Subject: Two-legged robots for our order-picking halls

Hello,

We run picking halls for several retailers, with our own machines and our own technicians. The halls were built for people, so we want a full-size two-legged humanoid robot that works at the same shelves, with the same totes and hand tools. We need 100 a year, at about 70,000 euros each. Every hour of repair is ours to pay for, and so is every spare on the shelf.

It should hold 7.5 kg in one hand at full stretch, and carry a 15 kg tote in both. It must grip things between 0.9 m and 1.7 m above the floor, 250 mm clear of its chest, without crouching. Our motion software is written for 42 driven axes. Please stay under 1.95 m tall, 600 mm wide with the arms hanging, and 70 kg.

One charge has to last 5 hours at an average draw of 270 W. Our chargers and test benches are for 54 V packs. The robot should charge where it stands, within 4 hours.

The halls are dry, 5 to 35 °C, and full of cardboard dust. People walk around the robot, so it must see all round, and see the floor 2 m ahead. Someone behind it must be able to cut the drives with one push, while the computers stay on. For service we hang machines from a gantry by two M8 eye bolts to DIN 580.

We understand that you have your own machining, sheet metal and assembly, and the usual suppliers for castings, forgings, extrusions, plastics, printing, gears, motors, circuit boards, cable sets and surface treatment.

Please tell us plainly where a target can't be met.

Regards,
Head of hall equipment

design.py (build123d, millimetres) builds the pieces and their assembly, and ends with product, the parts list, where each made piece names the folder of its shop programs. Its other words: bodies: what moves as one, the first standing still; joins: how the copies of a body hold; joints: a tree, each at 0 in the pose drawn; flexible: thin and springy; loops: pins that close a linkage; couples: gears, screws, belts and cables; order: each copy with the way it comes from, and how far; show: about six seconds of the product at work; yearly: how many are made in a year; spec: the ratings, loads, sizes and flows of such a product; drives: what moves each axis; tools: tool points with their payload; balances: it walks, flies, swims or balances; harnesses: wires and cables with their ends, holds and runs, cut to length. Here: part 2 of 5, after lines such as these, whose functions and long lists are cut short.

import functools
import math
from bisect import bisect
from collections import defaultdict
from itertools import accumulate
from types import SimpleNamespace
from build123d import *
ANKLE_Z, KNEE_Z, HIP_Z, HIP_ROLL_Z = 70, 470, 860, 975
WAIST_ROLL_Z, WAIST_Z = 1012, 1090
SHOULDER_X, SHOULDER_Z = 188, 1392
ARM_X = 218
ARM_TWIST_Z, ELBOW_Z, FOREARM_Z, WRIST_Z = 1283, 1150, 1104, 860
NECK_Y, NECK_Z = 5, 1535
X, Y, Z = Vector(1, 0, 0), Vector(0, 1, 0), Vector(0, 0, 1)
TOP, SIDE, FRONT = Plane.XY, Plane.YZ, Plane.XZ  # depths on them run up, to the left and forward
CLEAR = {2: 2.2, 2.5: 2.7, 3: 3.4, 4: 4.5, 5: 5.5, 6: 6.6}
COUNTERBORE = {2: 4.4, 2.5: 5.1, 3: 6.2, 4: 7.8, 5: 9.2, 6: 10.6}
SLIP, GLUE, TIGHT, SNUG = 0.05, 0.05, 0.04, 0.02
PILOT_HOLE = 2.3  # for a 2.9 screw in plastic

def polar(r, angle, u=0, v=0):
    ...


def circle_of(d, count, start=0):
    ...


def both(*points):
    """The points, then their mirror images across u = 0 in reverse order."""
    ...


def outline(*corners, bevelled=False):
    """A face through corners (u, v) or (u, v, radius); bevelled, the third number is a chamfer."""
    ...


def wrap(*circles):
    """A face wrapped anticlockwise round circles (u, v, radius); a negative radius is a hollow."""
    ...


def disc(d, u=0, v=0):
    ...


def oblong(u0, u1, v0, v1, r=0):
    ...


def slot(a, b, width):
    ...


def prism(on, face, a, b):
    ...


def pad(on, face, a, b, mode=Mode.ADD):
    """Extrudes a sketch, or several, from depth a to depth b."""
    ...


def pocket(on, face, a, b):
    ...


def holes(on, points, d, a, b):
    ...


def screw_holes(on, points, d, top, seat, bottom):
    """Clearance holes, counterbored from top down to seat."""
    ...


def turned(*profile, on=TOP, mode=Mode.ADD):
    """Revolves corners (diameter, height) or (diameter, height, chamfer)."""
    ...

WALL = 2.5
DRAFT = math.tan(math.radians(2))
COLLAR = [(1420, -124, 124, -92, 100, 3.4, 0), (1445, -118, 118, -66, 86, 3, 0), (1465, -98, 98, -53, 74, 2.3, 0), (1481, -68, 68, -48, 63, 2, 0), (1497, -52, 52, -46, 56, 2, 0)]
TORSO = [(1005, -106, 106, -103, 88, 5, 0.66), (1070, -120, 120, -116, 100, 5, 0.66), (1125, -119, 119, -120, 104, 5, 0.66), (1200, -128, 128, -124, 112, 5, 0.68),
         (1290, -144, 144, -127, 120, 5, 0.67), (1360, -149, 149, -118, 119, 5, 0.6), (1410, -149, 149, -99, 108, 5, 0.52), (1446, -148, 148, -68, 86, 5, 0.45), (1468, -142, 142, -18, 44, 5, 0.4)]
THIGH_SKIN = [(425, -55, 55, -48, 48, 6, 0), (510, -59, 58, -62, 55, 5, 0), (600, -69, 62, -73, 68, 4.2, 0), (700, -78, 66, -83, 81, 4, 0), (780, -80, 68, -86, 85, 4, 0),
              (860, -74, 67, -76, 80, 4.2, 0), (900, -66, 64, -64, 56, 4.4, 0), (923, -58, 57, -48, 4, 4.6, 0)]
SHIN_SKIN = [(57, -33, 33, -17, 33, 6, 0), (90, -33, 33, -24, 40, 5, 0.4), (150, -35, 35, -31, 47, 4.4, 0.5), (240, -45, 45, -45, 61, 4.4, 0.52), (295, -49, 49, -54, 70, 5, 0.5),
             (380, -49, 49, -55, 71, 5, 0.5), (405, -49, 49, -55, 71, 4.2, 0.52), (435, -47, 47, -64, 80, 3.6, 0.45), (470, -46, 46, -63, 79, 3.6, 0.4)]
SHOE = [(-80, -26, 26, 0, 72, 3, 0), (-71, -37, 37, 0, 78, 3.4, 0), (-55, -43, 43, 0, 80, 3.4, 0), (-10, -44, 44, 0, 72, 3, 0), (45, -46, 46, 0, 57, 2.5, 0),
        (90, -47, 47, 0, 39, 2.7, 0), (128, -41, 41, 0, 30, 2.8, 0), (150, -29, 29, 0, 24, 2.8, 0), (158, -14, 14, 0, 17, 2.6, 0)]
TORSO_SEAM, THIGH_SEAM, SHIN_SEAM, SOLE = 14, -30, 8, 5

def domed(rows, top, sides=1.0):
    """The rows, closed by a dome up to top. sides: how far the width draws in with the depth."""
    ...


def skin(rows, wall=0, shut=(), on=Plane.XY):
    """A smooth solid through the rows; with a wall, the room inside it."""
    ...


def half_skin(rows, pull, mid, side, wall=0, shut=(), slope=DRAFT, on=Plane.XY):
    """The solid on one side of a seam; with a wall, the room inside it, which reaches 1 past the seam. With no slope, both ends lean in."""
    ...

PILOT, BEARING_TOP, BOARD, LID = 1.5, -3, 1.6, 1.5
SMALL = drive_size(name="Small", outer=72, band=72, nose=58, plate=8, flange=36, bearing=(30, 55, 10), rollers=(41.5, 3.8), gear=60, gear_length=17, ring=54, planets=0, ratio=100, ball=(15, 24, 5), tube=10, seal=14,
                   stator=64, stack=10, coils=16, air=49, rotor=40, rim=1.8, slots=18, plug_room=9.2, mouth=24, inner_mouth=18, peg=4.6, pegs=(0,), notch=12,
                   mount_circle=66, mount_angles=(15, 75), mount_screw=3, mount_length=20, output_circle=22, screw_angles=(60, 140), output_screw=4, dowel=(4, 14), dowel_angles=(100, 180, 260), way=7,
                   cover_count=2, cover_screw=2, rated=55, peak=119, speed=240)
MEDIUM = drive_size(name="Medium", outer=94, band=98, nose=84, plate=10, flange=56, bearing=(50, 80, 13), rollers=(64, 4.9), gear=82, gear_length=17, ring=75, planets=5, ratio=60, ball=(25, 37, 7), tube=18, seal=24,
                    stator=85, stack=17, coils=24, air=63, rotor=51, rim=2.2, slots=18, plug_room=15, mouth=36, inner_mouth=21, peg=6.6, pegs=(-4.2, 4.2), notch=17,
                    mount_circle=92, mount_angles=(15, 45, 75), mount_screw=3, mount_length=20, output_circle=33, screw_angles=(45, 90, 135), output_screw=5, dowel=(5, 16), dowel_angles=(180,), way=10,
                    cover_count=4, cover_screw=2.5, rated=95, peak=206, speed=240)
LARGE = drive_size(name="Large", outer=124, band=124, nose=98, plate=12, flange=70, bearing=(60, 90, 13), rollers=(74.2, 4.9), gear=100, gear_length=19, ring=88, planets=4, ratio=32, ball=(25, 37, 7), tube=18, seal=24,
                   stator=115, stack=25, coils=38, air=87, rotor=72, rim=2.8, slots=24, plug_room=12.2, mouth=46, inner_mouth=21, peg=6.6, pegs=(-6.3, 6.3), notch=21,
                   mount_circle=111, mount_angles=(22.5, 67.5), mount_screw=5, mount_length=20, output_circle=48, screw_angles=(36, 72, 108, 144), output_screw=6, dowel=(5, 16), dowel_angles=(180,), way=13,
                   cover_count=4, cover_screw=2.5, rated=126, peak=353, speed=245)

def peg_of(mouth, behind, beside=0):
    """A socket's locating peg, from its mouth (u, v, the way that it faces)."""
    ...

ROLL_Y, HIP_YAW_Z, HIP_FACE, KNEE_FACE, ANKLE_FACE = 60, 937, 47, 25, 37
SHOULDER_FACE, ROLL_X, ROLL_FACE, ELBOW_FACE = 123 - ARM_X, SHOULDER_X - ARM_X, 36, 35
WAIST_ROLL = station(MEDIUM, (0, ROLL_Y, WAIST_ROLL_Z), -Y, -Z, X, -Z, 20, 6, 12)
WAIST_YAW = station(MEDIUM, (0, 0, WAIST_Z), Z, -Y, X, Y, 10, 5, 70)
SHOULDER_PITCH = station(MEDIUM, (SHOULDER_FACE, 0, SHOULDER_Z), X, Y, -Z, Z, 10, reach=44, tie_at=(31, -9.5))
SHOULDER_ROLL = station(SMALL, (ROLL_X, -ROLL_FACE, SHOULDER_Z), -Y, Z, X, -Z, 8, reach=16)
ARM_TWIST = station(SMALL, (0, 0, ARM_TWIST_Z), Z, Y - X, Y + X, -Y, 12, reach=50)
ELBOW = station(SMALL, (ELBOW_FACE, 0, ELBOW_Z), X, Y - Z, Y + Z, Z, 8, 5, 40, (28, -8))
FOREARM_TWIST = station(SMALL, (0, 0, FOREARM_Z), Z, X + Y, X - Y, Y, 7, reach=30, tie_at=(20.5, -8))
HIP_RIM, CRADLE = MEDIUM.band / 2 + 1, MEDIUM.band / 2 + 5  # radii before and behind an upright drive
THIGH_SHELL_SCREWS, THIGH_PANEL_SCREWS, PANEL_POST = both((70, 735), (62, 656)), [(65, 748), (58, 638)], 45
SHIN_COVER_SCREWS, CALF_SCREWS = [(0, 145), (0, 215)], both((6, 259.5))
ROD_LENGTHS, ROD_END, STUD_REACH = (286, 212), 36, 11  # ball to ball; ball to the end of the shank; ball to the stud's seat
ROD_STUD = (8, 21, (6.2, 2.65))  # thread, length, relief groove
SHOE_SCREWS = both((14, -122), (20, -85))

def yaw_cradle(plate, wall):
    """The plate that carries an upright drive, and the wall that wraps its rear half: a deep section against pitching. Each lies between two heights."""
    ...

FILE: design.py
def ball_eye(d, width, ball):
    """An eye on the origin with a spherical seat; its bore runs along x."""
    pad(SIDE, disc(d), -width / 2, width / 2)
    Sphere(ball / 2 + 0.04, rotation=(0, 90, 0), mode=Mode.SUBTRACT)


def make_rod_end():  # M8, ISO 12240-4 series K
    with BuildPart() as part:
        turned((0, -9), (8, -9), (12.5, -17), (12.5, -ROD_END), (0, -ROD_END))
        pad(TOP, outline(*circle_of(15, 6)), -ROD_END, 5 - ROD_END)
        ball_eye(24, 9, 15.9)
        holes(TOP, [(0, 0)], ROD_STUD[0], -ROD_END, 16 - ROD_END)
    return part.part


def ball_stud(ball, neck, collar, reach, d, length):
    """The ball is on the origin, its collar bears at z = -reach."""
    with BuildPart() as part:
        Sphere(ball / 2)
        pocket(TOP, disc(ball), 0.36 * ball, ball)
        turned((0, 0), (neck, 0), (neck, 1.5 - reach), (0, 1.5 - reach))
        pad(TOP, outline(*circle_of(collar, 6)), -reach, 1.5 - reach)
        pad(TOP, disc(d), -reach - length, -reach)
    return part.part


# ---------------------------------------------------------------- waist and torso frame
CAGE_X, CAGE_Y, CAGE_Z, DECK_Z, BRIDGE_Z = 84, 64, WAIST_Z + 10, 1330, 1442
PANEL = 3
SHOULDER_PLATE_X = ARM_X + SHOULDER_FACE - 6
CAGE_SCREWS = both(*((CAGE_X + 4, y) for y in (-48, 0, 48)))
BATTERY_SCREWS = both((48, 1135), (48, 1300))
SHOULDER_PLATE_SCREWS, BRIDGE_SCREWS = both(*((SHOULDER_PLATE_X, y) for y in (-40, 40))), both(*((SHOULDER_PLATE_X, y) for y in (-32, 32)))
PANEL_SCREWS = both((CAGE_X + 4, 1180), (CAGE_X + 4, 1280))
CHEST_SCREWS, BACK_SCREWS = both((116, 1310), (38, 1416)), both((CAGE_X + 4, 1150), (50, DECK_Z + 5))
COMPUTER_Z, CONTROLLER_Z, POWER_Z, STANDOFF = 1270, 1155, 1240, 5
COMPUTER_SCREWS = both((46, -30), (46, 30))
POWER_SCREWS = both((68, -54), (68, 54))
BELLY_SCREWS, COLLAR_SCREWS = [(7, 1116), (21, 1116)], both((42, BRIDGE_Z + 3.5))
FANS, DUCT_SCREWS = both((27, 1366)), both((63, 1209), (63, 1326))
FAN_SCREWS = [(x + 16 * s, z + 16 * s) for x, z in FANS for s in (1, -1)]
WAIST_CAMERA, WEDGE_SCREWS = Plane((0, -79, 1043), X, (0, *polar(-1, 25))), both((9, 1047))  # it looks 25 degrees down
LIFTING_SOCKETS, LIFTING_TOP, LIFTING_BOSS = both((SHOULDER_PLATE_X, TORSO_SEAM)), 1469, 21  # the bosses stand proud of the shells, and seat an eye bolt's collar of 20
TIE_HOLES = both((10, 40))
CAMERA_SCREWS = both((22.5, 0))
SERVO_SCREWS, HORN_SCREWS = circle_of(36, 4, 45), circle_of(17, 2)


def make_waist_yoke():
    low, wings = WAIST_ROLL_Z - 30, WAIST_ROLL_Z + 10
    with BuildPart() as part:
        yaw_cradle((WAIST_Z - 11, WAIST_Z - 1), (low, WAIST_Z - 11))
        pad(FRONT, outline(*both((30, low, 24), (30, wings), (60, wings), (60, WAIST_Z))), -ROLL_Y, ROLL_Y, Mode.INTERSECT)
        WAIST_ROLL.turn()
        WAIST_YAW.carry()
    return part.part


def make_torso_base():
    with BuildPart() as part:
        pad(TOP, oblong(-CAGE_X - 10, CAGE_X + 10, -58, 58, 8), WAIST_Z, CAGE_Z)
        pocket(TOP, [oblong(34 * s, 76 * s, -46, 46, 9) for s in (1, -1)], WAIST_Z + 5, CAGE_Z)
        WAIST_YAW.turn()
        pocket(TOP, slot(*TIE_HOLES, 9), WAIST_Z, WAIST_Z + 3)
        holes(TOP, TIE_HOLES, 4.5, WAIST_Z, CAGE_Z)
        screw_holes(TOP, CAGE_SCREWS, 4, WAIST_Z, WAIST_Z + 4, CAGE_Z)
    return part.part


def make_cage_side():
    with BuildPart() as part:
        pad(SIDE, oblong(-CAGE_Y, CAGE_Y, CAGE_Z, DECK_Z), CAGE_X, CAGE_X + 8)
        pocket(SIDE, [oblong(-44, 44, z, z + 62, 12) for z in (1148, 1224)], CAGE_X, CAGE_X + 8)
        holes(SIDE, BATTERY_SCREWS, CLEAR[5], CAGE_X, CAGE_X + 8)
        holes(SIDE, both(*BELLY_SCREWS), 3, CAGE_X, CAGE_X + 8)
        for z, deep in ((CAGE_Z, 14), (DECK_Z, -14)):
            holes(TOP, CAGE_SCREWS[:3], 4, z, z + deep)
        for s in (1, -1):
            holes(FRONT, [*PANEL_SCREWS[:2], BACK_SCREWS[0]], 3, s * CAGE_Y, s * (CAGE_Y - 11))
    return part.part


def make_chest_deck():
    with BuildPart() as part:
        pad(TOP, outline(*both((94, -CAGE_Y), (SHOULDER_PLATE_X + 5, -49), (SHOULDER_PLATE_X + 5, 49), (94, CAGE_Y))), DECK_Z, DECK_Z + 10)
        pocket(TOP, oblong(-66, 66, -24, 44, 10), DECK_Z, DECK_Z + 10)
        screw_holes(TOP, CAGE_SCREWS, 4, DECK_Z + 10, DECK_Z + 6, DECK_Z)
        screw_holes(TOP, SHOULDER_PLATE_SCREWS, 5, DECK_Z, DECK_Z, DECK_Z + 10)
        holes(FRONT, BACK_SCREWS[1:3], 3, -CAGE_Y, 11 - CAGE_Y)
    return part.part


def make_shoulder_plate():
    with BuildPart() as part:
        pad(SIDE, outline(*both((MEDIUM.collar, DECK_Z + 10), (MEDIUM.collar, BRIDGE_Z, 12))), SHOULDER_FACE - 11, SHOULDER_FACE - 1)
        SHOULDER_PITCH.carry()
        holes(TOP, [(x - ARM_X, y) for x, y in SHOULDER_PLATE_SCREWS[:2]], 5, DECK_Z + 10, DECK_Z + 24)
        holes(TOP, [(x - ARM_X, y) for x, y in BRIDGE_SCREWS[:2]], 4, BRIDGE_Z, BRIDGE_Z - 13)
    return part.part


def servo_seat(on):
    """The neck servo's face lies on this plane, under a plate of 7."""
    holes(on, [(0, 0)], 26, 0, 7)
    screw_holes(on, SERVO_SCREWS, 3, 7, 3.5, 0)


def make_shoulder_bridge():
    with BuildPart() as part:
        pad(TOP, oblong(-SHOULDER_PLATE_X - 5, SHOULDER_PLATE_X + 5, -37, 37, 4), BRIDGE_Z, BRIDGE_Z + 7)
        pocket(TOP, [oblong(30 * s, (SHOULDER_PLATE_X - 14) * s, -22, 22, 9) for s in (1, -1)], BRIDGE_Z, BRIDGE_Z + 7)
        servo_seat(Plane((0, NECK_Y, BRIDGE_Z)))
        screw_holes(TOP, BRIDGE_SCREWS, 4, BRIDGE_Z + 7, BRIDGE_Z + 3, BRIDGE_Z)
        holes(FRONT, COLLAR_SCREWS, 3, -37, -26)
        pad(TOP, [disc(LIFTING_BOSS, *p) for p in LIFTING_SOCKETS], BRIDGE_Z + 7, LIFTING_TOP)
        holes(TOP, LIFTING_SOCKETS, 8, LIFTING_TOP - 19, LIFTING_TOP)  # for the gantry's M8 eye bolts, DIN 580
    return part.part


COMPUTER_HOLES = [(x, z + v) for x, v in COMPUTER_SCREWS for z in (COMPUTER_Z, CONTROLLER_Z)]


def make_front_panel():
    with BuildPart() as part:
        pad(FRONT, outline(*both((32, 1034, 5), (58, 1110, 9), (94, 1170, 9), (94, 1290, 5), (122, 1303, 5), (122, 1317, 5), (60, 1345, 9), (58, 1396, 9), (44, 1423, 6))), CAGE_Y, CAGE_Y + PANEL)
        pocket(FRONT, [oblong(-32, 32, z - 33, z + 33, 8) for z in (CONTROLLER_Z, COMPUTER_Z)], CAGE_Y, CAGE_Y + PANEL)
        for points, d in (([*PANEL_SCREWS, *CHEST_SCREWS, *COMPUTER_HOLES, *WEDGE_SCREWS], CLEAR[3]), (FAN_SCREWS + DUCT_SCREWS, 3), (FANS, 37), ([(0, FANS[0][1])], 9)):
            holes(FRONT, points, d, CAGE_Y, CAGE_Y + PANEL)
    return part.part


def make_air_duct():
    """The fans draw air from the waist up through both computers' fins, and blow it out at the back."""
    face = -CAGE_Y - PANEL
    with BuildPart() as part:
        for wall, mode in ((0, Mode.ADD), (2, Mode.SUBTRACT)):
            pad(SIDE, outline((face, 1120), (wall - 97.5, 1120), (wall - 97.5, 1195), (wall - 105.5, 1222), (wall - 105.5, 1335), (wall - 88, 1392 - wall), (face, 1392 - wall)), wall - 56.5, 56.5 - wall, mode)
        pocket(SIDE, [oblong(-87, face, z - 20, z + 20) for z in (1170, 1255)], -60, 60)  # the computers' plugs
        pad(FRONT, [oblong(math.copysign(55, x), x + math.copysign(5, x), z - 6, z + 6) for x, z in DUCT_SCREWS], -face, 3 - face)
        holes(FRONT, DUCT_SCREWS, CLEAR[3], -face, 3 - face)
    return part.part


def make_camera_wedge():
    face, (low, high) = -CAGE_Y - PANEL, (tuple(WAIST_CAMERA.from_local_coords((0, v, 0)))[1:] for v in (-8, 8))
    with BuildPart() as part:
        pad(SIDE, outline((face, 1039), (face, 1058), high, low), -29, 29)
        screw_holes(WAIST_CAMERA, CAMERA_SCREWS, 3, -20, -3, 0)
        holes(FRONT, WEDGE_SCREWS, PILOT_HOLE, -face, 9 - face)
    return part.part


def make_back_panel():
    with BuildPart() as part:
        pad(FRONT, oblong(-94, 94, 1170, 1310, 6), -CAGE_Y - PANEL, -CAGE_Y)
        pocket(FRONT, oblong(-54, 54, 1200, 1280, 10), -CAGE_Y - PANEL, -CAGE_Y)
        holes(FRONT, PANEL_SCREWS, CLEAR[3], -CAGE_Y - PANEL, -CAGE_Y)
        holes(FRONT, [(x, POWER_Z + z) for x, z in POWER_SCREWS], 4.2, -CAGE_Y - PANEL, -CAGE_Y)
    return part.part


def bare_board(u, v, screws, pegs, fuse_holders=()):
    with BuildPart() as part:
        pad(TOP, oblong(-u / 2, u / 2, -v / 2, v / 2, 3), 0, BOARD)
        holes(TOP, screws, 3.2, 0, BOARD)
        holes(TOP, pegs, 3, 0, BOARD)
        if fuse_holders:
            holes(TOP, fuse_holders, 2.4, 0, BOARD)
    return part.part


PELVIS_BOARD_AT, PELVIS_BOARD_SCREWS = (0, 8, 947), both((28, -28), (28, 4))
VOLTS = 54
# The middle of each socket's mouth on its board, and the way that it faces
POWER_SOCKETS = {"J1": (35, -60, -90), "J2": (0, -60, -90), "J3": (-52, 60, 90), "J4": (52, 60, 90), "J5": (-16, 60, 90), "J6": (0, 60, 90), "J7": (-32, 60, 90), "J8": (32, 60, 90),
                 "J9": (-74, 15, 180), "J10": (-74, -23, 180), "J11": (73, -30, 0)}
MAIN_FUSE, TRUNK_FUSE = (41, -20), (0, -26)  # holders for ATO blade fuses
PELVIS_SOCKETS = {"J1": (0, -10, 90), "J2": (16, 35, 90), "J3": (-16, 35, 90), "J4": (0, 35, 90)}
HAND_SOCKETS = {"J1": (0, 19.5, 90), "J2": (10.5, 14.5, 0), "J3": (-10.5, 14.5, 180)}


def make_power_board():
    pegs = [("J2", LARGE.peg, 10.5), ("J2", LARGE.peg, -10.5), ("J3", LARGE.peg), ("J4", LARGE.peg), ("J5", SMALL.peg), ("J9", SMALL.peg), ("J10", SMALL.peg)]
    return bare_board(148, 120, POWER_SCREWS, [peg_of(POWER_SOCKETS[ref], *at) for ref, *at in pegs], [MAIN_FUSE, TRUNK_FUSE])


def make_pelvis_board():
    return bare_board(68, 70, PELVIS_BOARD_SCREWS, [peg_of(PELVIS_SOCKETS[ref], MEDIUM.peg, beside) for ref, pegs in (("J2", MEDIUM.pegs), ("J3", MEDIUM.pegs), ("J4", (0,))) for beside in pegs])


def make_battery():
    with BuildPart() as part:
        pad(TOP, oblong(-CAGE_X, CAGE_X, -58, 58, 4), 1112, DECK_Z - 2)
        for s in (1, -1):
            holes(SIDE, BATTERY_SCREWS, 5, s * CAGE_X, s * (CAGE_X - 10))
    return part.part


def computer(high, thick, fins):
    """A boxed computer with a finned lid; its base lies on z = 0."""
    with BuildPart() as part:
        pad(TOP, oblong(-54, 54, -high / 2, high / 2, 4), 0, thick)
        pocket(TOP, [oblong(x - 2.5, x + 2.5, -high, high) for x in range(-44, 45, 8)], thick - fins, thick)
        holes(TOP, COMPUTER_SCREWS, 3, 0, 8)
    return part.part


def make_fan():  # 40 x 40 x 10; frame and impeller are one piece
    with BuildPart() as part:
        pad(TOP, oblong(-20, 20, -20, 20, 3), 0, 10)
        holes(TOP, [(0, 0)], 38, 0, 10)
        pad(TOP, [disc(20), *(Rot(Z=a) * oblong(0, 19.5, -1, 1) for a in range(0, 360, 72))], 1, 9)
        holes(TOP, circle_of(32 * math.sqrt(2), 4, 45), 3.4, 0, 10)
    return part.part


def make_depth_camera():
    """Its back lies on z = 0."""
    with BuildPart() as part:
        pad(TOP, oblong(-45, 45, -12.5, 12.5, 11), 0, 25)
        holes(TOP, [(x, 0) for x in (-30, -12, 18, 32)], 8, 24.4, 25)
        holes(TOP, CAMERA_SCREWS, 3, 0, 6)
    return part.part


def make_stop_button():  # 16 mm panel mount
    with BuildPart() as part:
        turned((0, -22), (16, -22), (16, 0), (20, 0), (20, 3), (14, 3), (14, 6), (26, 6), (26, 13, 3), (0, 13))
    return part.part


def make_main_switch():  # 16 mm panel mount
    with BuildPart() as part:
        turned((0, -22), (16, -22), (16, 0), (19, 0), (19, 2, 0.8), (13, 2), (13, 1), (12, 1), (12, 2.5, 0.5), (0, 2.5))
    return part.part


def make_charge_socket():  # 16 mm panel mount; its contacts are sunk out of a finger's reach
    with BuildPart() as part:
        turned((0, -22), (16, -22), (16, 0), (19, 0), (19, 2, 0.8), (12.5, 2), (12.5, -6), (0, -6))
        holes(TOP, both((2.5, 0)), 2.2, -14, -6)
        pad(TOP, oblong(-1, 1, 5, 7), -6, 2)  # key
    return part.part


def make_panel_nut():
    with BuildPart() as part:
        pad(TOP, outline(*circle_of(22, 6)), -3, 0)
        holes(TOP, [(0, 0)], 16, -3, 0)
    return part.part


# ---------------------------------------------------------------- neck and the head's inside
NECK_BASE, NOD_FACE, HEAD_SHELF, SENSOR_DECK, FACE_Y = BRIDGE_Z + 8, 17, 1596, 1650, 47
SLEEVE_SCREWS, CARRIER_SCREWS, SKULL_SCREWS = [(-24, NECK_Y - 27), (-24, NECK_Y + 27)], both((12, NECK_Y)), both((26, 1612))
LIDAR_Y, LIDAR_Z, LIDAR_SCREWS, HUB_SCREWS = 4, 1674, [(-18, -24), (18, 24)], both((20, 32))
LIDAR_POSTS, SPEAKER_Y, SPEAKER_Z, CARRIER_BACK = both((40, -20), (40, 48)), -68, 1556, 76
HEAD_FAN, HEAD_FAN_SCREWS = Plane((0, CARRIER_BACK, 1666), X, Y), both((16, -16))  # it draws air in under the chin, past cameras and lidar, and blows it out at the back
NECK_RADIUS, NECK_BALL, NECK_BORE = 46, 51, 9


def make_neck_servo_case():
    with BuildPart() as part:
        turned((NECK_BORE, -36), (44, -36, 1), (44, 0, 0.5), (12.1, 0), (12.1, -8), (16.1, -8), (16.1, -11.1), (NECK_BORE, -11.1))
        holes(TOP, SERVO_SCREWS, 3, -8, 0)
    return part.part


def make_neck_servo_horn():
    with BuildPart() as part:
        turned((NECK_BORE, -11), (16, -11), (16, -8.1), (12, -8.1), (12, 0.5), (24, 0.5), (24, 8), (NECK_BORE, 8))
        holes(TOP, HORN_SCREWS, 3, 1, 8)
    return part.part


def make_neck_yoke():
    with BuildPart() as part:
        pad(TOP, wrap((NOD_FACE + 7, NECK_Y - 32, 0), (NOD_FACE + 7, NECK_Y + 32, 0), *((*p, 5) for p in SLEEVE_SCREWS[::-1])), NECK_BASE, NECK_BASE + 6)
        pad(SIDE, wrap((NECK_Y, NECK_Z, 23), *((NECK_Y + y, z, 0) for y, z in both((-32, NECK_BASE + 7), (-32, NECK_BASE)))), NOD_FACE, NOD_FACE + 7)
        servo_seat(Plane((NOD_FACE, NECK_Y, NECK_Z), Y, X))
        holes(Plane((0, NECK_Y, NECK_BASE), Y, Z), HORN_SCREWS, CLEAR[3], 0, 6)
        holes(TOP, SLEEVE_SCREWS, 3, NECK_BASE, NECK_BASE + 6)
        holes(TOP, [(0, NECK_Y)], NECK_BORE, NECK_BASE, NECK_BASE + 6)
    return part.part


def make_head_frame():
    face = NOD_FACE + 8
    with BuildPart() as part:
        pad(SIDE, outline((NECK_Y - 14, HEAD_SHELF), (NECK_Y - 14, NECK_Z - 14, 13), (NECK_Y + 14, NECK_Z - 14, 13), (NECK_Y + 14, HEAD_SHELF)), face, face + 6)
        pad(TOP, outline((face + 6, NECK_Y - 14), (face + 6, NECK_Y + 14), (-20, NECK_Y + 14, 6), (-20, NECK_Y - 14, 6)), HEAD_SHELF - 6, HEAD_SHELF)
        holes(Plane((face, NECK_Y, NECK_Z), Y, X), HORN_SCREWS, CLEAR[3], 0, 6)
        holes(TOP, CARRIER_SCREWS, 4, HEAD_SHELF - 6, HEAD_SHELF)
    return part.part


# Where each sensor's back lies, and its screws. The lidar's dome stands above the skull's edge and sees all round through visor and crown.
SIDE_CAMERAS, REAR_CAMERA = [Plane((50 * s, -38, 1630), Z, (*polar(s, -25 * s), 0)) for s in (1, -1)], Plane((0, CARRIER_BACK + 10, 1634), Z, Y)
SENSORS = {"Speaker": [(Plane((0, SPEAKER_Y, SPEAKER_Z), X, -Z), [(0, 0)])],
           "Depth camera": [(Plane((0, -FACE_Y, 1668), X, -Y), CAMERA_SCREWS)],
           "Face display": [(Plane((0, -FACE_Y, 1626), X, -Y), both((20, 0)))],
           "Fisheye camera": [(on, [(0, 0)]) for on in (*SIDE_CAMERAS, REAR_CAMERA)],
           "Sensor hub": [(Plane((0, 0, HEAD_SHELF + 3)), HUB_SCREWS)],
           "Lidar": [(Plane((0, LIDAR_Y, LIDAR_Z)), LIDAR_SCREWS)]}

def make_sensor_carrier():
    with BuildPart() as part:
        pad(TOP, outline(*both((46, -FACE_Y, 3), (46, CARRIER_BACK, 12))), HEAD_SHELF, SENSOR_DECK + 3)
        pad(FRONT, outline(*both((11, SPEAKER_Z), (32, 1590, 5), (32, 1676, 5))), FACE_Y - 3, FACE_Y)
        pad(TOP, outline(*both((11, SPEAKER_Y - 8, 5), (11, -FACE_Y))), SPEAKER_Z, SPEAKER_Z + 3)
        pad(TOP, [disc(8, *p) for p in LIDAR_POSTS], SENSOR_DECK + 3, LIDAR_Z - PANEL)
        holes(TOP, LIDAR_POSTS, PILOT_HOLE, LIDAR_Z - 12, LIDAR_Z)
        pad(HEAD_FAN, oblong(-21, 21, -21, 16, 4), -3, 0)
        pad(HEAD_FAN, [disc(7, *p) for p in HEAD_FAN_SCREWS], -10, -3)
        holes(HEAD_FAN, HEAD_FAN_SCREWS, PILOT_HOLE, -10, 0)
        holes(HEAD_FAN, [(0, 0)], 37, -12, 0)
        for on in (*SIDE_CAMERAS, REAR_CAMERA):
            pad(on, disc(14), -10, 0)
            holes(on, [(0, 0)], 7, -14, -3)
        pocket(TOP, outline(*both((43, 3 - FACE_Y), (43, 73, 9))), HEAD_SHELF + 3, SENSOR_DECK)
        pocket(SIDE, oblong(-22, 56, HEAD_SHELF + 7, SENSOR_DECK - 5, 6), -50, 50)
        pad(FRONT, [disc(8, *p) for p in SKULL_SCREWS], -76, -64)
        holes(FRONT, SKULL_SCREWS, PILOT_HOLE, -76, -64)
        holes(TOP, CARRIER_SCREWS, CLEAR[4], HEAD_SHELF, HEAD_SHELF + 3)
        holes(TOP, [(-31, NECK_Y), (-12, -24)], 18, HEAD_SHELF, HEAD_SHELF + 3)
        holes(FRONT, [(10, 1626), (-12, 1586)], 9, FACE_Y - 3, FACE_Y)
        holes(FRONT, [(12, 1641)], 9, 3 - CARRIER_BACK, -CARRIER_BACK)
        for seats in SENSORS.values():
            for on, points in seats:
                holes(on, points, CLEAR[3], -3, 0)
    return part.part


def make_lidar_plate():
    """It spreads the lidar's heat into the fan's draught."""
    with BuildPart() as part:
        pad(TOP, oblong(-54, 54, -36, 60, 16), LIDAR_Z - PANEL, LIDAR_Z)
        holes(TOP, [*LIDAR_POSTS, *((x, y + LIDAR_Y) for x, y in LIDAR_SCREWS)], CLEAR[3], LIDAR_Z - PANEL, LIDAR_Z)
    return part.part


def sensor_box(name, face, thick):
    pad(TOP, face, 0, thick)
    holes(TOP, SENSORS[name][0][1], 3, 0, 6)


def make_face_display():
    with BuildPart() as part:
        sensor_box("Face display", oblong(-28, 28, -18, 18, 3), 30)
        pad(TOP, oblong(-36, 36, -25, 25, 3), 30, 35)
    return part.part


def make_speaker():
    with BuildPart() as part:
        sensor_box("Speaker", oblong(-25, 25, -11, 11, 5), 22)
        pocket(TOP, slot((-12, 0), (12, 0), 16), 21, 22)
    return part.part


def make_fisheye_camera():
    with BuildPart() as part:
        sensor_box("Fisheye camera", oblong(-10, 10, -10, 10, 2), 12)
        turned((0, 12), (15, 12), (15, 20, 3), (0, 20))
    return part.part


def make_lidar():
    with BuildPart() as part:
        sensor_box("Lidar", oblong(-32.5, 32.5, -32.5, 32.5, 8), 36)
        turned((0, 36), (48, 36), (46, 46), (36, 55), (18, 60), (0, 60))
    return part.part


def make_sensor_hub():
    with BuildPart() as part:
        sensor_box("Sensor hub", oblong(-34, 34, 20, 50, 3), 12)
    return part.part


# ---------------------------------------------------------------- arms
CAP_SCREWS = [(ROLL_X - 33, SHOULDER_Z + 31), (ROLL_X + 42, SHOULDER_Z)]
SHOULDER_SHELL_SCREWS = {1: (-16, ARM_TWIST_Z + 5), -1: (-16, ARM_TWIST_Z + 22)}  # front and rear
TRUNNION_Y, TRUNNION_SEAT, TRUNNION_BEARING = 29, 31.4, (30, 42, 7)
TRUNNION_SCREWS, TRUNNION_DOWELS = ([(SHOULDER_FACE + 5, SHOULDER_Z + z * s) for s in (1, -1)] for z in (11, 21))
CHEEK_SCREWS, CHEEK_DOWELS = ([(x * s - 1, ARM_TWIST_Z + 6) for s in (1, -1)] for x in (6, 16))
ARM_COVER_SCREWS, ARM_SHELL_SCREWS, ARM_UNDERCUT = [(0, 1202)], both((9, ARM_TWIST_Z - 5)), (SMALL.outer + 1, 66)
FOREARM_D, FOREARM_BORE, BULKHEAD_Z, FOREARM_RIM = 80, 75, 1028, 1.5  # lid and bulkhead seat on the sleeve's ends with their rims
RIB_SCREWS = both((20, 0))
FOREARM_COVER_SCREWS = [(0, 925), (0, 985)]
ACTUATOR_BALL, WRIST_BALL = (-13, 19, 1016), (-19, 25, WRIST_Z - 5)
WRIST_PIN, WRIST_EAR, WRIST_CHEEK = 6, 8, 12  # the forks' inner faces count from the wrist's centre
PALM_TOP, PALM_SCREWS, HAND_CABLE = -40, [(2, -7), (2, 7)], (3.5, 0)


def make_left_shoulder_yoke():
    face, low, high = SHOULDER_FACE, SHOULDER_Z - 36, SHOULDER_Z + 36
    with BuildPart() as part:
        pad(SIDE, outline((1 - ROLL_FACE, low), (TRUNNION_Y, low, 9), (TRUNNION_Y, high, 9), (1 - ROLL_FACE, high), bevelled=True), face, face + 10)
        pad(FRONT, wrap((face, high, 0), (face, low, 0), (ROLL_X, SHOULDER_Z, SMALL.collar), (*CAP_SCREWS[1], 6), (ROLL_X, SHOULDER_Z, SMALL.collar)), ROLL_FACE - 9, ROLL_FACE - 1)
        SHOULDER_PITCH.turn()
        SHOULDER_ROLL.carry()
        screw_holes(FRONT, [*CAP_SCREWS, (CAP_SCREWS[0][0], 2 * SHOULDER_Z - CAP_SCREWS[0][1])], 3, ROLL_FACE - 1, ROLL_FACE - 5, ROLL_FACE - 9)
        holes(FRONT, TRUNNION_SCREWS, 4, -TRUNNION_Y, 13 - TRUNNION_Y)
        holes(FRONT, TRUNNION_DOWELS, 5 - SNUG, -TRUNNION_Y, 11 - TRUNNION_Y)
    return part.part


def make_shoulder_trunnion():
    """It closes the yoke behind the roll drive, and carries the arm's second bearing."""
    axis, (bore, _, width) = (ROLL_X, SHOULDER_Z), TRUNNION_BEARING
    with BuildPart() as part:
        pad(FRONT, wrap((SHOULDER_FACE, SHOULDER_Z + 27, 0), (SHOULDER_FACE, SHOULDER_Z - 27, 0), (*axis, 19)), -TRUNNION_Y, 1 - ROLL_FACE)
        pad(FRONT, disc(bore + 3, *axis), 1 - ROLL_FACE, -ROLL_FACE)
        pad(FRONT, disc(bore - 0.03, *axis), -ROLL_FACE, -ROLL_FACE - width)
        holes(FRONT, [axis], 20, -TRUNNION_Y, -ROLL_FACE - width)
        screw_holes(FRONT, TRUNNION_SCREWS, 4, -ROLL_FACE, -TRUNNION_SEAT, -TRUNNION_Y)
        holes(FRONT, TRUNNION_DOWELS, 5.02, -TRUNNION_Y, -ROLL_FACE)
    return part.part


def fork_cheek(hub):
    low = ARM_TWIST_Z
    return wrap((ROLL_X, SHOULDER_Z, hub), (-22, low + 12, 0), (-22, low, 0), (20, low, 0), (20, low + 12, 0))


def make_left_shoulder_cheek():
    """The fork's rear cheek."""
    axis, (_, outside, width) = (ROLL_X, SHOULDER_Z), TRUNNION_BEARING
    with BuildPart() as part:
        pad(FRONT, fork_cheek(26), -ROLL_FACE, -ROLL_FACE - 8)
        holes(FRONT, [axis], outside - SNUG, -ROLL_FACE, -ROLL_FACE - width)
        holes(FRONT, [axis], outside - 5, -ROLL_FACE, -ROLL_FACE - 8)
        screw_holes(FRONT, CHEEK_SCREWS, 5, -ROLL_FACE - 8, -ROLL_FACE - 4, -ROLL_FACE)
        holes(FRONT, CHEEK_DOWELS, 5.02, -ROLL_FACE, -ROLL_FACE - 8)
        holes(FRONT, [SHOULDER_SHELL_SCREWS[-1]], 3, -ROLL_FACE, -ROLL_FACE - 8)
    return part.part


def make_left_shoulder_fork():
    low = ARM_TWIST_Z
    with BuildPart() as part:
        pad(FRONT, fork_cheek(21), ROLL_FACE, ROLL_FACE + 8)
        pad(TOP, oblong(-22, 20, -ROLL_FACE - 8, ROLL_FACE), low, low + 12)
        SHOULDER_ROLL.turn()
        ARM_TWIST.turn()
        pocket(FRONT, slot((ROLL_X, SHOULDER_Z - 16), (0, low + 24), 7), ROLL_FACE + 3, ROLL_FACE + 8)  # cable groove
        pocket(FRONT, slot((0, low), (0, low + 24), 7), ROLL_FACE, ROLL_FACE + 8)
        holes(FRONT, [SHOULDER_SHELL_SCREWS[1]], 3, ROLL_FACE + 8, ROLL_FACE - 2)
        holes(FRONT, CHEEK_SCREWS, 5, -ROLL_FACE, 15 - ROLL_FACE)
        holes(FRONT, CHEEK_DOWELS, 5 - SNUG, -ROLL_FACE, 9 - ROLL_FACE)
    return part.part


def make_upper_arm_frame():
    face, top, ring = ELBOW_FACE, ARM_TWIST_Z - 1, (0, 0, SMALL.collar)
    with BuildPart() as part:
        pad(TOP, wrap(ring, (face - 5, -40, -12), (face + 5, -28, 0), (face + 5, 28, 0), (face - 5, 40, -12), ring, (-38, 13, 0), (-38, -13, 0)), top - 8, top)
        pad(SIDE, wrap((0, ELBOW_Z, 21), *both((21, top, 0))), face, face + 8)
        pad(SIDE, outline(*both((21, 1192), (28, 1206), (28, top))), face - 6, face + 5)  # a channel, whose flanges pass the twist drive
        pocket(SIDE, oblong(-19, 19, 1170, top - 8, 11), face - 6, face)
        holes(TOP, [(0, 0)], ARM_UNDERCUT[0], top - 8 - ARM_UNDERCUT[1], top - 8)
        ARM_TWIST.carry()
        ELBOW.turn()
        holes(Plane(ELBOW.at, ELBOW.way, ELBOW.out), [ELBOW.tie_at], 12, 0, PILOT)  # the tie's bed is counterbored here
        holes(SIDE, ARM_COVER_SCREWS, CLEAR[3], face, face + 8)
        holes(SIDE, ARM_COVER_SCREWS, 9, face + 2, face + 8)  # takes the cover's boss
        holes(SIDE, ARM_SHELL_SCREWS, 3, -38, -30)
    return part.part


def elbow_set_screws(side=1):
    """They take up the play of the drive's nose."""
    return [Plane((side * (ELBOW_FACE - 5), 0, ELBOW_Z), X, (0, *polar(1, angle))) for angle in (135, 165, 195)]


def make_left_elbow_bracket():
    face = ELBOW_FACE - 1
    with BuildPart() as part:
        pad(SIDE, wrap((0, ELBOW_Z, SMALL.collar), (-25, FOREARM_Z, 0), (25, FOREARM_Z, 0)), face - 8, face)
        pad(TOP, wrap((0, 0, 25), (face, -25, 0), (face, 25, 0)), FOREARM_Z, FOREARM_Z + 7)
        ELBOW.carry()
        FOREARM_TWIST.turn()
        for on in elbow_set_screws():
            holes(on, [(0, 0)], 4, 20, 40)
    return part.part


def radial(angle, z):
    """A plane whose depths run outward from the z axis."""
    return Plane((0, 0, z), Z, (*polar(1, angle), 0))


LID_SCREWS = [radial(15 + 30 * k, FOREARM_Z - 6.2) for k in range(12)]
BULKHEAD_SCREWS = [radial(22.5 + 45 * k, BULKHEAD_Z + 6) for k in range(8)]
PLUG_PORT, PLUG_PORTS = 13, [radial(angle, FOREARM_Z + SMALL.back - 6) for angle in (45, -45)]  # room to plug in the wrist's leads, under the cover


def make_forearm_sleeve():
    top, low = FOREARM_Z - 1 - FOREARM_RIM, BULKHEAD_Z + FOREARM_RIM
    with BuildPart() as part:
        turned((FOREARM_BORE, top, 0.3), (FOREARM_D, top, 0.3), (FOREARM_D, low, 0.3), (FOREARM_BORE, low, 0.3))
        for on in LID_SCREWS + BULKHEAD_SCREWS:
            holes(on, [(0, 0)], CLEAR[3], 30, 45)
        for on in PLUG_PORTS:
            holes(on, [(0, 0)], PLUG_PORT, 30, 45)
    return part.part


def make_forearm_lid():
    with BuildPart() as part:
        pad(TOP, disc(FOREARM_BORE - SLIP), FOREARM_Z - 9, FOREARM_Z - 1)
        pad(TOP, disc(FOREARM_D), FOREARM_Z - 1 - FOREARM_RIM, FOREARM_Z - 1)
        FOREARM_TWIST.carry()
        for on in LID_SCREWS:
            holes(on, [(0, 0)], 3, 28, 45)
    return part.part


def make_forearm_bulkhead():
    with BuildPart() as part:
        pad(TOP, disc(FOREARM_BORE - SLIP), BULKHEAD_Z, BULKHEAD_Z + 10)
        pad(TOP, disc(FOREARM_D), BULKHEAD_Z, BULKHEAD_Z + FOREARM_RIM)
        pocket(TOP, [slot(polar(28, a), polar(45, a), 16) for a in (45, -45)], BULKHEAD_Z, BULKHEAD_Z + 10)
        screw_holes(TOP, RIB_SCREWS, 5, BULKHEAD_Z + 10, BULKHEAD_Z + 5, BULKHEAD_Z)
        for on in BULKHEAD_SCREWS:
            holes(on, [(0, 0)], 3, 29, 45)
    return part.part


def make_forearm_rib():
    x, y, z = ACTUATOR_BALL
    side = WRIST_EAR + 7
    with BuildPart() as part:
        pad(FRONT, outline((-side, WRIST_Z), (side, WRIST_Z), (side, 892, 9), (22, 910, 9), (22, 1000, 6), (28, 1012, 6), (28, BULKHEAD_Z), (-36, BULKHEAD_Z), (-30, 912, 14), (-side, 892, 9)), -5, 5)
        pad(SIDE, wrap((0, WRIST_Z, 7), *both((7, 882, 0))), -side, side)
        pocket(FRONT, oblong(-WRIST_EAR, WRIST_EAR, 840, WRIST_Z + 10.5, 3.2), -7, 7)
        pad(FRONT, disc(11, x, z), 7 - y, y - 7)
        pocket(FRONT, oblong(-16, 8, 940, 972, 9), -5, 5)
        holes(FRONT, [(x, z)], 5, -y, y)
        holes(TOP, RIB_SCREWS, 5, BULKHEAD_Z, BULKHEAD_Z - 15)
        holes(SIDE, [(0, WRIST_Z)], WRIST_PIN + 2, -side, side)
        screw_holes(SIDE, FOREARM_COVER_SCREWS, 3, -40, 16, 25)
    return part.part


def make_wrist_cross():
    x, y = WRIST_EAR - 1.1, WRIST_CHEEK - 1.1
    with BuildPart() as part:
        pad(TOP, oblong(-x, x, -y, y, 1.5), -5, 5)
        holes(SIDE, [(0, 0)], WRIST_PIN - SNUG, -x, x)
        holes(FRONT, [(0, 0)], WRIST_PIN - SNUG, -y, y)
    return part.part


def make_wrist_yoke():
    """The origin is the wrist's centre. The hand sits on its 38 mm stub."""
    ball = (WRIST_BALL[0], WRIST_BALL[2] - WRIST_Z)
    with BuildPart() as part:
        pad(FRONT, wrap((0, 0, 7), (*ball, 6), (-19, -28, 0), (7, -28, 0)), -18, 18)
        pocket(SIDE, oblong(-WRIST_CHEEK, WRIST_CHEEK, -22, 20), -30, 30)
        pad(TOP, disc(38), PALM_TOP, -28)
        holes(FRONT, [(0, 0)], WRIST_PIN + 2, -18, 18)
        holes(FRONT, [ball], 5, -18, 18)
        holes(TOP, PALM_SCREWS, 4, PALM_TOP, PALM_TOP + 12)
        holes(TOP, [HAND_CABLE], 5.5, PALM_TOP, -20)
    return part.part


def make_wrist_actuator_case():
    """From its eye downward: motor, gear stage and screw tube."""
    with BuildPart() as part:
        turned((0, -6), (4.8, -6), (9, -12), (25, -14), (25, -56), (23, -57), (23, -60), (25, -61), (25, -100), (21, -102), (21, -112), (0, -112))
        pad(TOP, outline(*circle_of(20, 6)), -122, -112)
        ball_eye(15, 5, 11)
        holes(TOP, [(0, 0)], 7.1, -122, -66)
    return part.part


def make_wrist_actuator_rod():
    with BuildPart() as part:
        turned((0, -6), (4.8, -6), (7, -12), (7, -70), (0, -70))
        ball_eye(15, 5, 11)
    return part.part


# ---------------------------------------------------------------- hands
# A finger is drawn about its knuckle: it points down, and its back is +x.
PHALANX, FINGER_PITCH = 32, 19
KNUCKLES = [(FINGER_PITCH * (k - 1.5), z) for k, z in enumerate((-136, -140, -140, -136))]  # y and z from the wrist, index first
PUSH_PIN, ROOT_PIN, TIP_PIN = (5, 5), (-4.8, 4.2), (4.8, 4.2)
FINGER_SCREW_Z, ACTUATOR_PINS = 22, [(y, 46) for y in (-2.54, 0, 2.54)]
THUMB_AXIS, THUMB_SERVO_SCREW = (-21, -26, -63), (-26, -74)
THUMB_SHAFT = (7, 4.6)  # diameter, and across its two flats
THUMB_KNUCKLE = Pos(33, 0, -44) * Rot(Y=-12)
HAND_COVER_SCREWS = both((14, -52))
HAND_BOARD_Z = -82


def make_finger_base():
    with BuildPart() as part:
        pad(FRONT, wrap((0, 0, 3.3), (3.3, 12, 0), (-2, 12, 0), (-2, 52, 0), (-6, 52, 0), (-6, 12, 0), (*ROOT_PIN, 2.6)), -4.5, 4.5)
        pocket(SIDE, slot((0, -10), (0, 12), 4.2), -10, 10)
        holes(FRONT, [(0, 0)], 2.03, -5, 5)
        holes(FRONT, [ROOT_PIN], 2, -5, 5)
        holes(SIDE, [(0, FINGER_SCREW_Z)], CLEAR[3], -6, -2)
    return part.part


def make_phalanx():
    with BuildPart() as part:
        pad(FRONT, wrap((0, 0, 6), (0, -PHALANX, 6), (2.5, -PHALANX + 9, 6), (2.5, -8, 6), (*PUSH_PIN, 2.6)), -7.5, 7.5)
        pocket(SIDE, oblong(-4.6, 4.6, -50, 20), -10, 6)
        pocket(SIDE, [oblong(-4.6, 4.6, a, b, 1.6) for a, b in ((-7, 20), (-50, 9 - PHALANX))], 6, 10)
        holes(FRONT, [(0, 0), (0, -PHALANX), PUSH_PIN], 2, -8, 8)
    return part.part


def make_fingertip():
    with BuildPart() as part:
        pad(FRONT, wrap((0, 0, 5.5), (-1.5, -37, 4), (0, -14, 7.5), (*TIP_PIN, 2.4)), -7.5, 7.5)
        for s in (1, -1):
            pocket(FRONT, oblong(-12, 12, -7, 12), 4.5 * s, 8 * s)
        pocket(SIDE, slot((0, -7.5), (0, 12), 3.2), -10, 10)
        holes(FRONT, [(0, 0)], 2.03, -5, 5)
        holes(FRONT, [TIP_PIN], 2, -5, 5)
    return part.part


FINGER_LINK = math.dist(ROOT_PIN, (TIP_PIN[0], TIP_PIN[1] - PHALANX))


def make_finger_link():
    with BuildPart() as part:
        pad(TOP, wrap((0, 0, 2.3), (4.6, -4.3, -3), (FINGER_LINK - 4.6, -4.3, -3), (FINGER_LINK, 0, 2.3), (FINGER_LINK - 4.6, 4.3, -3), (4.6, 4.3, -3)), -1.5, 1.5)
        holes(TOP, [(0, 0), (FINGER_LINK, 0)], 2.03, -1.5, 1.5)
    return part.part


def make_finger_pad():
    with BuildPart() as part:
        pad(SIDE, oblong(-6, 6, -37, -13, 4), -7, -5.5)
    return part.part


def finger_actuator_case(pins):
    with BuildPart() as part:
        pad(TOP, oblong(-2, 10, -7, 7, 1.5), 13, 54)
        holes(TOP, [(6, 0)], 3.1, 13, 31)
        holes(SIDE, [(0, FINGER_SCREW_Z)], 3, -2, 3.5)
        if pins:
            pad(SIDE, [disc(0.8, *p) for p in ACTUATOR_PINS], 10, 12.4)
    return part.part


def make_finger_actuator_rod():
    """Its head has a cross slot for the phalanx's pin."""
    with BuildPart() as part:
        pad(FRONT, oblong(2.4, 9.6, PUSH_PIN[1] - 2.6, PUSH_PIN[1] + 2.6, 2), -1.9, 1.9)
        pad(TOP, disc(3, 6, 0), PUSH_PIN[1] + 2, 30)
        pocket(FRONT, slot(PUSH_PIN, (7.2, PUSH_PIN[1]), 2.06), -2, 2)
    return part.part


def palm_outline(inset=0):
    return outline(*both((39 - inset, -124 + inset, 4), (41 - inset, -62, 30), (27 - inset, PALM_TOP - inset, 8)))


def make_palm():
    with BuildPart() as part:
        pad(SIDE, palm_outline(), -11, 10)
        pocket(SIDE, outline(*both((36.5, -135), (38, -63, 27), (26, PALM_TOP - 6, 5))), -3, 10)
        pocket(SIDE, [oblong(y - 4.6, y + 4.6, -135, z + 56, 3.2) for y, z in KNUCKLES], -6, -3)  # locate the finger bases
        screw_holes(SIDE, [*((y, z + FINGER_SCREW_Z) for y, z in KNUCKLES), *HAND_COVER_SCREWS], 3, -11, -8, -3)
        holes(SIDE, both(THUMB_SERVO_SCREW), CLEAR[3], -11, -3)
        pocket(SIDE, slot((-10, -67), (10, -67), 9), -11, -3)  # the thumb's leads
        holes(TOP, [HAND_CABLE], 5.5, PALM_TOP - 7, PALM_TOP)
        holes(TOP, PALM_SCREWS, CLEAR[4], PALM_TOP - 7, PALM_TOP)
    return part.part


def make_palm_pad():
    with BuildPart() as part:
        pad(SIDE, oblong(-16, 16, -110, -75, 6), -14, -11)
    return part.part


HAND_BOARD_HOLES = [(y + u, z + v - HAND_BOARD_Z) for y, z in KNUCKLES for u, v in ACTUATOR_PINS]


def make_hand_board():
    with BuildPart() as part:
        pad(TOP, oblong(-35, 35, -20, 20, 3), 0, BOARD)
        holes(TOP, HAND_BOARD_HOLES, 1, 0, BOARD)
    return part.part


def two_flats(play=0):
    d, across = (size + play for size in THUMB_SHAFT)
    return (disc(d) & oblong(-across / 2, across / 2, -d, d)).face()


def make_thumb_servo_case():
    with BuildPart() as part:
        pad(TOP, wrap((0, 0, 9), (10, -6, 0), (10, 6, 0)), -30, 0)
        turned((0, 0), (7.1, 0), (7.1, -2), (9.1, -2), (9.1, -4.1), (0, -4.1), mode=Mode.SUBTRACT)
        holes(SIDE, [(0, THUMB_SERVO_SCREW[1] - THUMB_AXIS[2])], 3, 4, 10)
    return part.part


def make_thumb_servo_shaft():
    with BuildPart() as part:
        turned((0, -4), (9, -4), (9, -2.1), (7, -2.1), (7, 1), (0, 1))
        pad(TOP, two_flats(), 1, 10)
        holes(TOP, [(0, 0)], 3, 3, 10)
    return part.part


def make_thumb_base():
    on = Plane(THUMB_KNUCKLE)
    with BuildPart() as part:
        loft([on.offset(z) * oblong(-9, x, -y, y, r) for z, x, y, r in ((12, 12.5, 9.5, 4), (34, 14, 11.5, 5), (54, 13, 11, 5), (62, 7, 8, 4))])
        pad(TOP, slot((0, 0), (17, 0), 14), 1, 13)
        pocket(on, oblong(-6, 10.3, -7.3, 7.3), 10, 54.5)
        holes(on, [(2, 0)], 5, 54, 63)  # the actuator's lead
        pocket(TOP, two_flats(0.1), 1, 10)
        holes(TOP, [(0, 0)], CLEAR[3], 10, 13)
        screw_holes(Plane(THUMB_KNUCKLE * SIDE.location), [(0, FINGER_SCREW_Z)], 3, -12, -8, -5)
    return part.part


# ---------------------------------------------------------------- moulded shells: each is a solid less the room that the core forms
GAP = 0.4
BELLY_SEAM = [(-140, 1127.5), (TORSO_SEAM, 1124), (140, 1127)]
NECKLINE = both((57, 1428, 14), (118, 1480))
ARMHOLE = [(TORSO_SEAM, 1456), (-63, 1453, 46), (-58, 1328, 48), (TORSO_SEAM, 1324), (72, 1328, 42), (70, 1453, 42)]
PANEL_SEAT = KNEE_FACE - 13 - PANEL_POST
SEAM_SCREW, SEAM_TAB, SEAM_SEAT = (TORSO_SEAM, 1138), 116.8, 118.4  # one screw a side draws the edges of chest and back shell onto a tab of the loin shell
BACK_PORTS, PORT_SEAT = both((62, 1155)), 100  # main switch and charge socket
KNEE_NOTCH = [(22.5, -10), (23.5, -35, 1.5), (33.5, -35, 1.5), (34.5, -10)]  # in each upper corner of the kneecap
CHEST_CREASE = [(1225, 73, -111, 39), (1260, 77, -110, 39), (1295, 87, -104, 41), (1325, 104, -94, 42), (1345, 120, -84, 45), (1360, 134, -71, 57), (1374, 146, -62, 69)]  # z, x, y, and the flank's heading there
CALF_SCOOP = [(SHIN_SEAM + 4, 416), (-18, 392, 22), (-13, 118, 30), (SHIN_SEAM + 4, 84)]  # in each side of the shin cover
THIGH_LINE = [(-35, 905), (-58, 845, 200), (-74, 770, 200), (-76, 725)]  # down the inside of each thigh
VENTS = [(x, z) for z in (1195, 1375) for x in range(-30, 31, 10)]


def cone(on, at, d, a, b, taper=0.6):
    """A round of diameter d at depth a, which widens toward b by its draft."""
    start = Plane(on.from_local_coords((*at, a)), z_dir=on.z_dir * math.copysign(1, b - a))
    return Solid.make_cone(d / 2, d / 2 + abs(b - a) * math.tan(math.radians(taper)), abs(b - a), start)


def screw_boss(on, at, a, b):
    """Its end is at depth a. The pilot hole is cored right down to the wall, so that no sink mark shows."""
    return cone(on, at, 5.8, a, b) - cone(on, at, PILOT_HOLE + 0.1, a, b, -0.5)


def drafted(on, face, seam, way, rise):
    """A cut through a half shell that climbs or drops with its distance from the seam."""
    along = on.z_dir * way + Z * (rise * 0.6 * DRAFT)
    return Solid.extrude((on.offset(seam) * face).translate(along * -3), along * 170)


def shell(solid, room):
    with BuildPart() as part:
        add(solid)
        add(room, mode=Mode.SUBTRACT)
    return part.part


def chest_hollow(s, deeper=0):
    """Under each breast the flank falls back behind a crease, and runs out toward the side."""
    sections = []
    for z, x, y, heading in CHEST_CREASE:
        foot = polar(deeper, heading + 90, x, y)
        corners = foot, polar(25, heading + 208, *foot), polar(70, heading - 25, *foot), polar(70, heading - 3, *foot)
        sections.append(Wire.make_polygon([(s * u, v, z) for u, v in corners]))
    return Solid.make_loft(sections)


def torso_form(side):
    solid = half_skin(TORSO, "y", TORSO_SEAM, side) - prism(SIDE, outline(*BELLY_SEAM, (140, 990), (-140, 990)), -160, 160)
    room = half_skin(TORSO, "y", TORSO_SEAM, side, WALL, shut=(-1,)) + drafted(FRONT, outline(*NECKLINE), -TORSO_SEAM, -side, 1)
    room += [prism(SIDE, outline(*ARMHOLE), 122 * s, 160 * s) for s in (1, -1)]
    room += [prism(TOP, disc(LIFTING_BOSS + 1, *p), LIFTING_TOP - 12, LIFTING_TOP + 5) for p in LIFTING_SOCKETS]
    for s in (1, -1):
        solid -= prism(SIDE, disc(COUNTERBORE[3], *SEAM_SCREW), SEAM_SEAT * s, 125 * s)
        room += prism(SIDE, disc(CLEAR[3], *SEAM_SCREW), 110 * s, 125 * s)
    if side < 0:
        for s in (1, -1):
            solid, room = solid - chest_hollow(s), room - chest_hollow(s, WALL)
        return solid, room - [screw_boss(FRONT, p, CAGE_Y + PANEL, 112) for p in CHEST_SCREWS]
    solid -= [cone(FRONT, p, 7.5, -CAGE_Y - WALL, -130, 1) for p in BACK_SCREWS]
    room -= [cone(FRONT, p, 11.5, -CAGE_Y, -130, 1) for p in BACK_SCREWS]
    solid -= [cone(FRONT, p, 25, -PORT_SEAT, -130, 2) for p in BACK_PORTS]
    room -= [cone(FRONT, p, 29, WALL - PORT_SEAT, -130, 2) for p in BACK_PORTS]
    return solid, room + [*(cone(FRONT, p, CLEAR[3], -CAGE_Y - 4, 2 - CAGE_Y) for p in BACK_SCREWS), *(cone(FRONT, p, 16.2, -PORT_SEAT - 1, 4 - PORT_SEAT) for p in BACK_PORTS),
                          *(Solid.extrude_taper(Plane((0, 100, 0), -X, Y) * oblong(x - 2.8, x + 2.8, z - 16, z + 16), Y * 26, 2) for x, z in VENTS)]


def thigh_form(side):
    knee_cut = outline((-95, 509), (-44, 509, 14), (-22, 433, 18), (34, 433, 26), (62, 500), (95, 500), (95, 400), (-95, 400))
    notch = HIP_RIM + 0.5
    solid = half_skin(THIGH_SKIN, "x", THIGH_SEAM, side)
    windows = prism(FRONT, outline((-notch, 940), (-notch, 777, 16), (THIGH_SEAM, 775), (notch, 778, 36), (notch, 940)), 0, 100)
    windows += prism(FRONT, outline((-notch, 940), (-notch, 853, 10), (THIGH_SEAM, 851), (notch, 854, 10), (notch, 940)), -100, 0)
    room = half_skin(THIGH_SKIN, "x", THIGH_SEAM, side, WALL, shut=(-1,)) + windows + drafted(SIDE, knee_cut, THIGH_SEAM, side, -1)
    room += prism(FRONT, outline((-50.5, 410), (-50.5, 634, 14), (THIGH_SEAM, 637), (50.5, 634, 14), (50.5, 410)), -100, 0)  # the calf folds in here
    if side > 0:
        shelf = Solid.extrude_taper(SIDE.offset(40) * oblong(-95, -68.5, 771, 774.2), X * (THIGH_SEAM - 39), 0.7)
        return solid, room - [shelf, *(screw_boss(SIDE, p, KNEE_FACE - 1, 72) for p in THIGH_SHELL_SCREWS)]
    line = outline(*THIGH_LINE, *((y + 1.5, *rest) for y, *rest in THIGH_LINE[::-1]))
    solid -= prism(SIDE, line, -90, -40) - half_skin(THIGH_SKIN, "x", THIGH_SEAM, side, 0.5)
    solid -= [cone(SIDE, p, 6.5, PANEL_SEAT - WALL, -90, 1) for p in THIGH_PANEL_SCREWS]
    room -= [cone(SIDE, p, 10.5, PANEL_SEAT, -90, 1) for p in THIGH_PANEL_SCREWS]
    return solid, room + [cone(SIDE, (0, KNEE_Z), 14, -65, -45, 2), *(cone(SIDE, p, CLEAR[3], PANEL_SEAT - 4, PANEL_SEAT + 0.5) for p in THIGH_PANEL_SCREWS)]


def shin_form():
    rows = domed(SHIN_SKIN, KNEE_Z + 63, 0.2)[:-1]
    cuts = [prism(SIDE, outline((-18, 560), (-18, 478, 12), (20, 476), (20, 560)), -60, 60),
            prism(SIDE, wrap((0, ANKLE_Z, 9.3), (20, ANKLE_Z, 10)), -60, 60), prism(SIDE, outline(*CALF_SCOOP), -60, 60),
            drafted(FRONT, oblong(-21, 21, 30, 84, 9), -SHIN_SEAM, 1, -1),
            *(prism(TOP, outline(*((s * x, *rest) for x, *rest in KNEE_NOTCH)), KNEE_Z + 25, 560) for s in (1, -1))]
    room = half_skin(rows, "y", SHIN_SEAM, -1, WALL)
    for cut in cuts:
        room += cut
    return half_skin(rows, "y", SHIN_SEAM, -1), room - [screw_boss(FRONT, p, y, y + 27) for p, y in zip(SHIN_COVER_SCREWS, (16, 25))]


def shoe_form():
    solid, room = (half_skin(SHOE, "y", SOLE, 1, wall, (0, -1), None, FRONT) for wall in (0, WALL))
    solid += half_skin(SHOE, "y", SOLE, 1, -0.6, (0, -1), None, FRONT) & prism(SIDE, outline((22, SOLE), (50, 40, 12), (90, 44), (90, SOLE)), -60, 60)  # the heel counter
    room += Solid.extrude_taper(TOP.offset(30) * oblong(-36.5, 36.5, -50, 60, 22), Z * 70, 1)
    return solid, room - [screw_boss(TOP, p, 11, 44) for p in SHOE_SCREWS]


def make_shoe():
    return shell(*shoe_form())


def make_chest_shell():
    return shell(*torso_form(-1))


def make_back_shell():
    return shell(*torso_form(1))


@functools.cache
def make_left_thigh_shell():
    return shell(*thigh_form(1))


@functools.cache
def make_left_thigh_panel():
    return shell(*thigh_form(-1))


def make_shin_cover():
    return shell(*shin_form())


# ---------------------------------------------------------------- printed covers
STOP_BUTTON = Plane((0, 82, 1458), X, (0, 0.8, 0.6))
GLOSS_EDGE = [(-120, 1490), (-52, 1490), (-36, 1560, 60), (-34, 1704, 48), (40, 1704, 120), (120, 1680), (120, 1760), (-120, 1760)]  # the tinted window runs from the chin over the crown
CROWN_SEAM = [(15, 1704), (15, 1760)]  # it is two mouldings
VISOR_EDGE, CROWN_EDGE = [*GLOSS_EDGE[:4], *CROWN_SEAM, GLOSS_EDGE[-1]], [(15, 1800), CROWN_SEAM[0], GLOSS_EDGE[4], (200, 1656), (200, 1800)]
HEAD_VENTS = [((x, HEAD_FAN.origin.Z - half), (x, HEAD_FAN.origin.Z + half)) for x, half in both((3, 16), (9, 14), (15, 7))]
JAW = [(-120, 1496), (-57, 1509, 30), (-28, 1509, 30), (40, 1541, 30), (120, 1545), (120, 1480), (-120, 1480)]
VISOR_WALL, VISOR_TILT, CROWN_TILT = 2, 10, 20  # the visor leaves its mould so many degrees above straight ahead, the crown so many behind straight up


def posts(on, points, d, a, b, within):
    """Posts from depth a toward b, which end in the cover's wall."""
    add([prism(on, disc(d, *p), a, b) & within for p in points])

def belly(side):
    """Its lower edge turns in, and rises from the front to the hips."""
    def above(lift):
        edge = outline(*both((44, 1018.5 + lift), (84, 1060 + lift, 40), (130, 1088 + lift), (130, 1140))) if side < 0 else outline(*both((90, 1070 + lift, 40), (130, 1088 + lift), (130, 1140)))
        return prism(FRONT, edge, -150, 150)

    screw = BELLY_SCREWS[side > 0]
    with BuildPart() as part:
        add(half_skin(TORSO, "y", TORSO_SEAM, side) & above(0))
        add(half_skin(TORSO, "y", TORSO_SEAM, side, WALL) & above(3.5), mode=Mode.SUBTRACT)
        pocket(TOP, outline(*both((58, -99, 14), (103, -36, 30), (103, 88, 50))), 1000, 1100)
        pocket(SIDE, outline(*((y, z - 2 * GAP) for y, z in BELLY_SEAM), (140, 1150), (-140, 1150)), -160, 160)
        for s in (1, -1):
            pad(SIDE, disc(10, *screw), s * (CAGE_X + 8), s * 117.5)
            if side > 0:
                pad(SIDE, slot(screw, SEAM_SCREW, 8), s * 108, s * 115.5)
                pad(SIDE, disc(7, *SEAM_SCREW), s * 115.5, s * SEAM_TAB)
                holes(SIDE, [SEAM_SCREW], PILOT_HOLE, s * 108, s * SEAM_TAB)
            screw_holes(SIDE, [screw], 3, s * 125, s * (CAGE_X + 23), s * CAGE_X)
        if side < 0:
            pocket(FRONT, slot((-35, 1029), (35, 1029), 13), 90, 130)  # the waist camera sees the floor ahead through it
    return part.part


def make_belly_shell():
    return belly(-1)


def make_loin_shell():
    return belly(1)


def make_collar():
    with BuildPart() as part:
        chin_room = prism(SIDE, outline((-100, 1430), (10, 1499), (-100, 1510)), -130, 130)  # for the full nod
        add(skin(COLLAR) - chin_room)
        add(skin(COLLAR, WALL) - chin_room.translate(Z * -3), mode=Mode.SUBTRACT)
        posts(FRONT, COLLAR_SCREWS, 10, -37, -110, skin(COLLAR, WALL / 2))
        screw_holes(FRONT, COLLAR_SCREWS, 3, -120, -42, -37)
        pad(STOP_BUTTON, disc(30), -9, 0)
        holes(STOP_BUTTON, [(0, 0)], 16.2, -30, 0)
        holes(STOP_BUTTON, [(0, 0)], 25, -30, -4)
        pad(FRONT, outline(*both((56, 1431, 14), (117, 1483), (117, 1520))), -130, 130, Mode.INTERSECT)
        holes(TOP, [(0, NECK_Y)], 2 * NECK_RADIUS + 2, 1458, 1520)
    return part.part


def make_neck_sleeve():
    top, low = NECK_Z + 14, NECK_BASE + 6
    with BuildPart() as part:
        for wall, mode in ((0, Mode.ADD), (WALL, Mode.SUBTRACT)):
            pad(TOP, disc(2 * (NECK_RADIUS - wall), 0, NECK_Y), low, NECK_Z, mode)
            with Locations((0, NECK_Y, NECK_Z)):
                Sphere(NECK_BALL - wall, mode=mode)
        pocket(TOP, disc(120, 0, NECK_Y), top, top + 50)
        pad(TOP, [slot((x, y), (x * 1.12, NECK_Y + (y - NECK_Y) * 1.12), 10) for x, y in SLEEVE_SCREWS], low, low + 3)
        holes(TOP, SLEEVE_SCREWS, CLEAR[3], low, low + 3)
        holes(SIDE, [(NECK_Y + y, NECK_Z) for y, _ in HORN_SCREWS], 8, 30, 60)  # for the driver
    return part.part
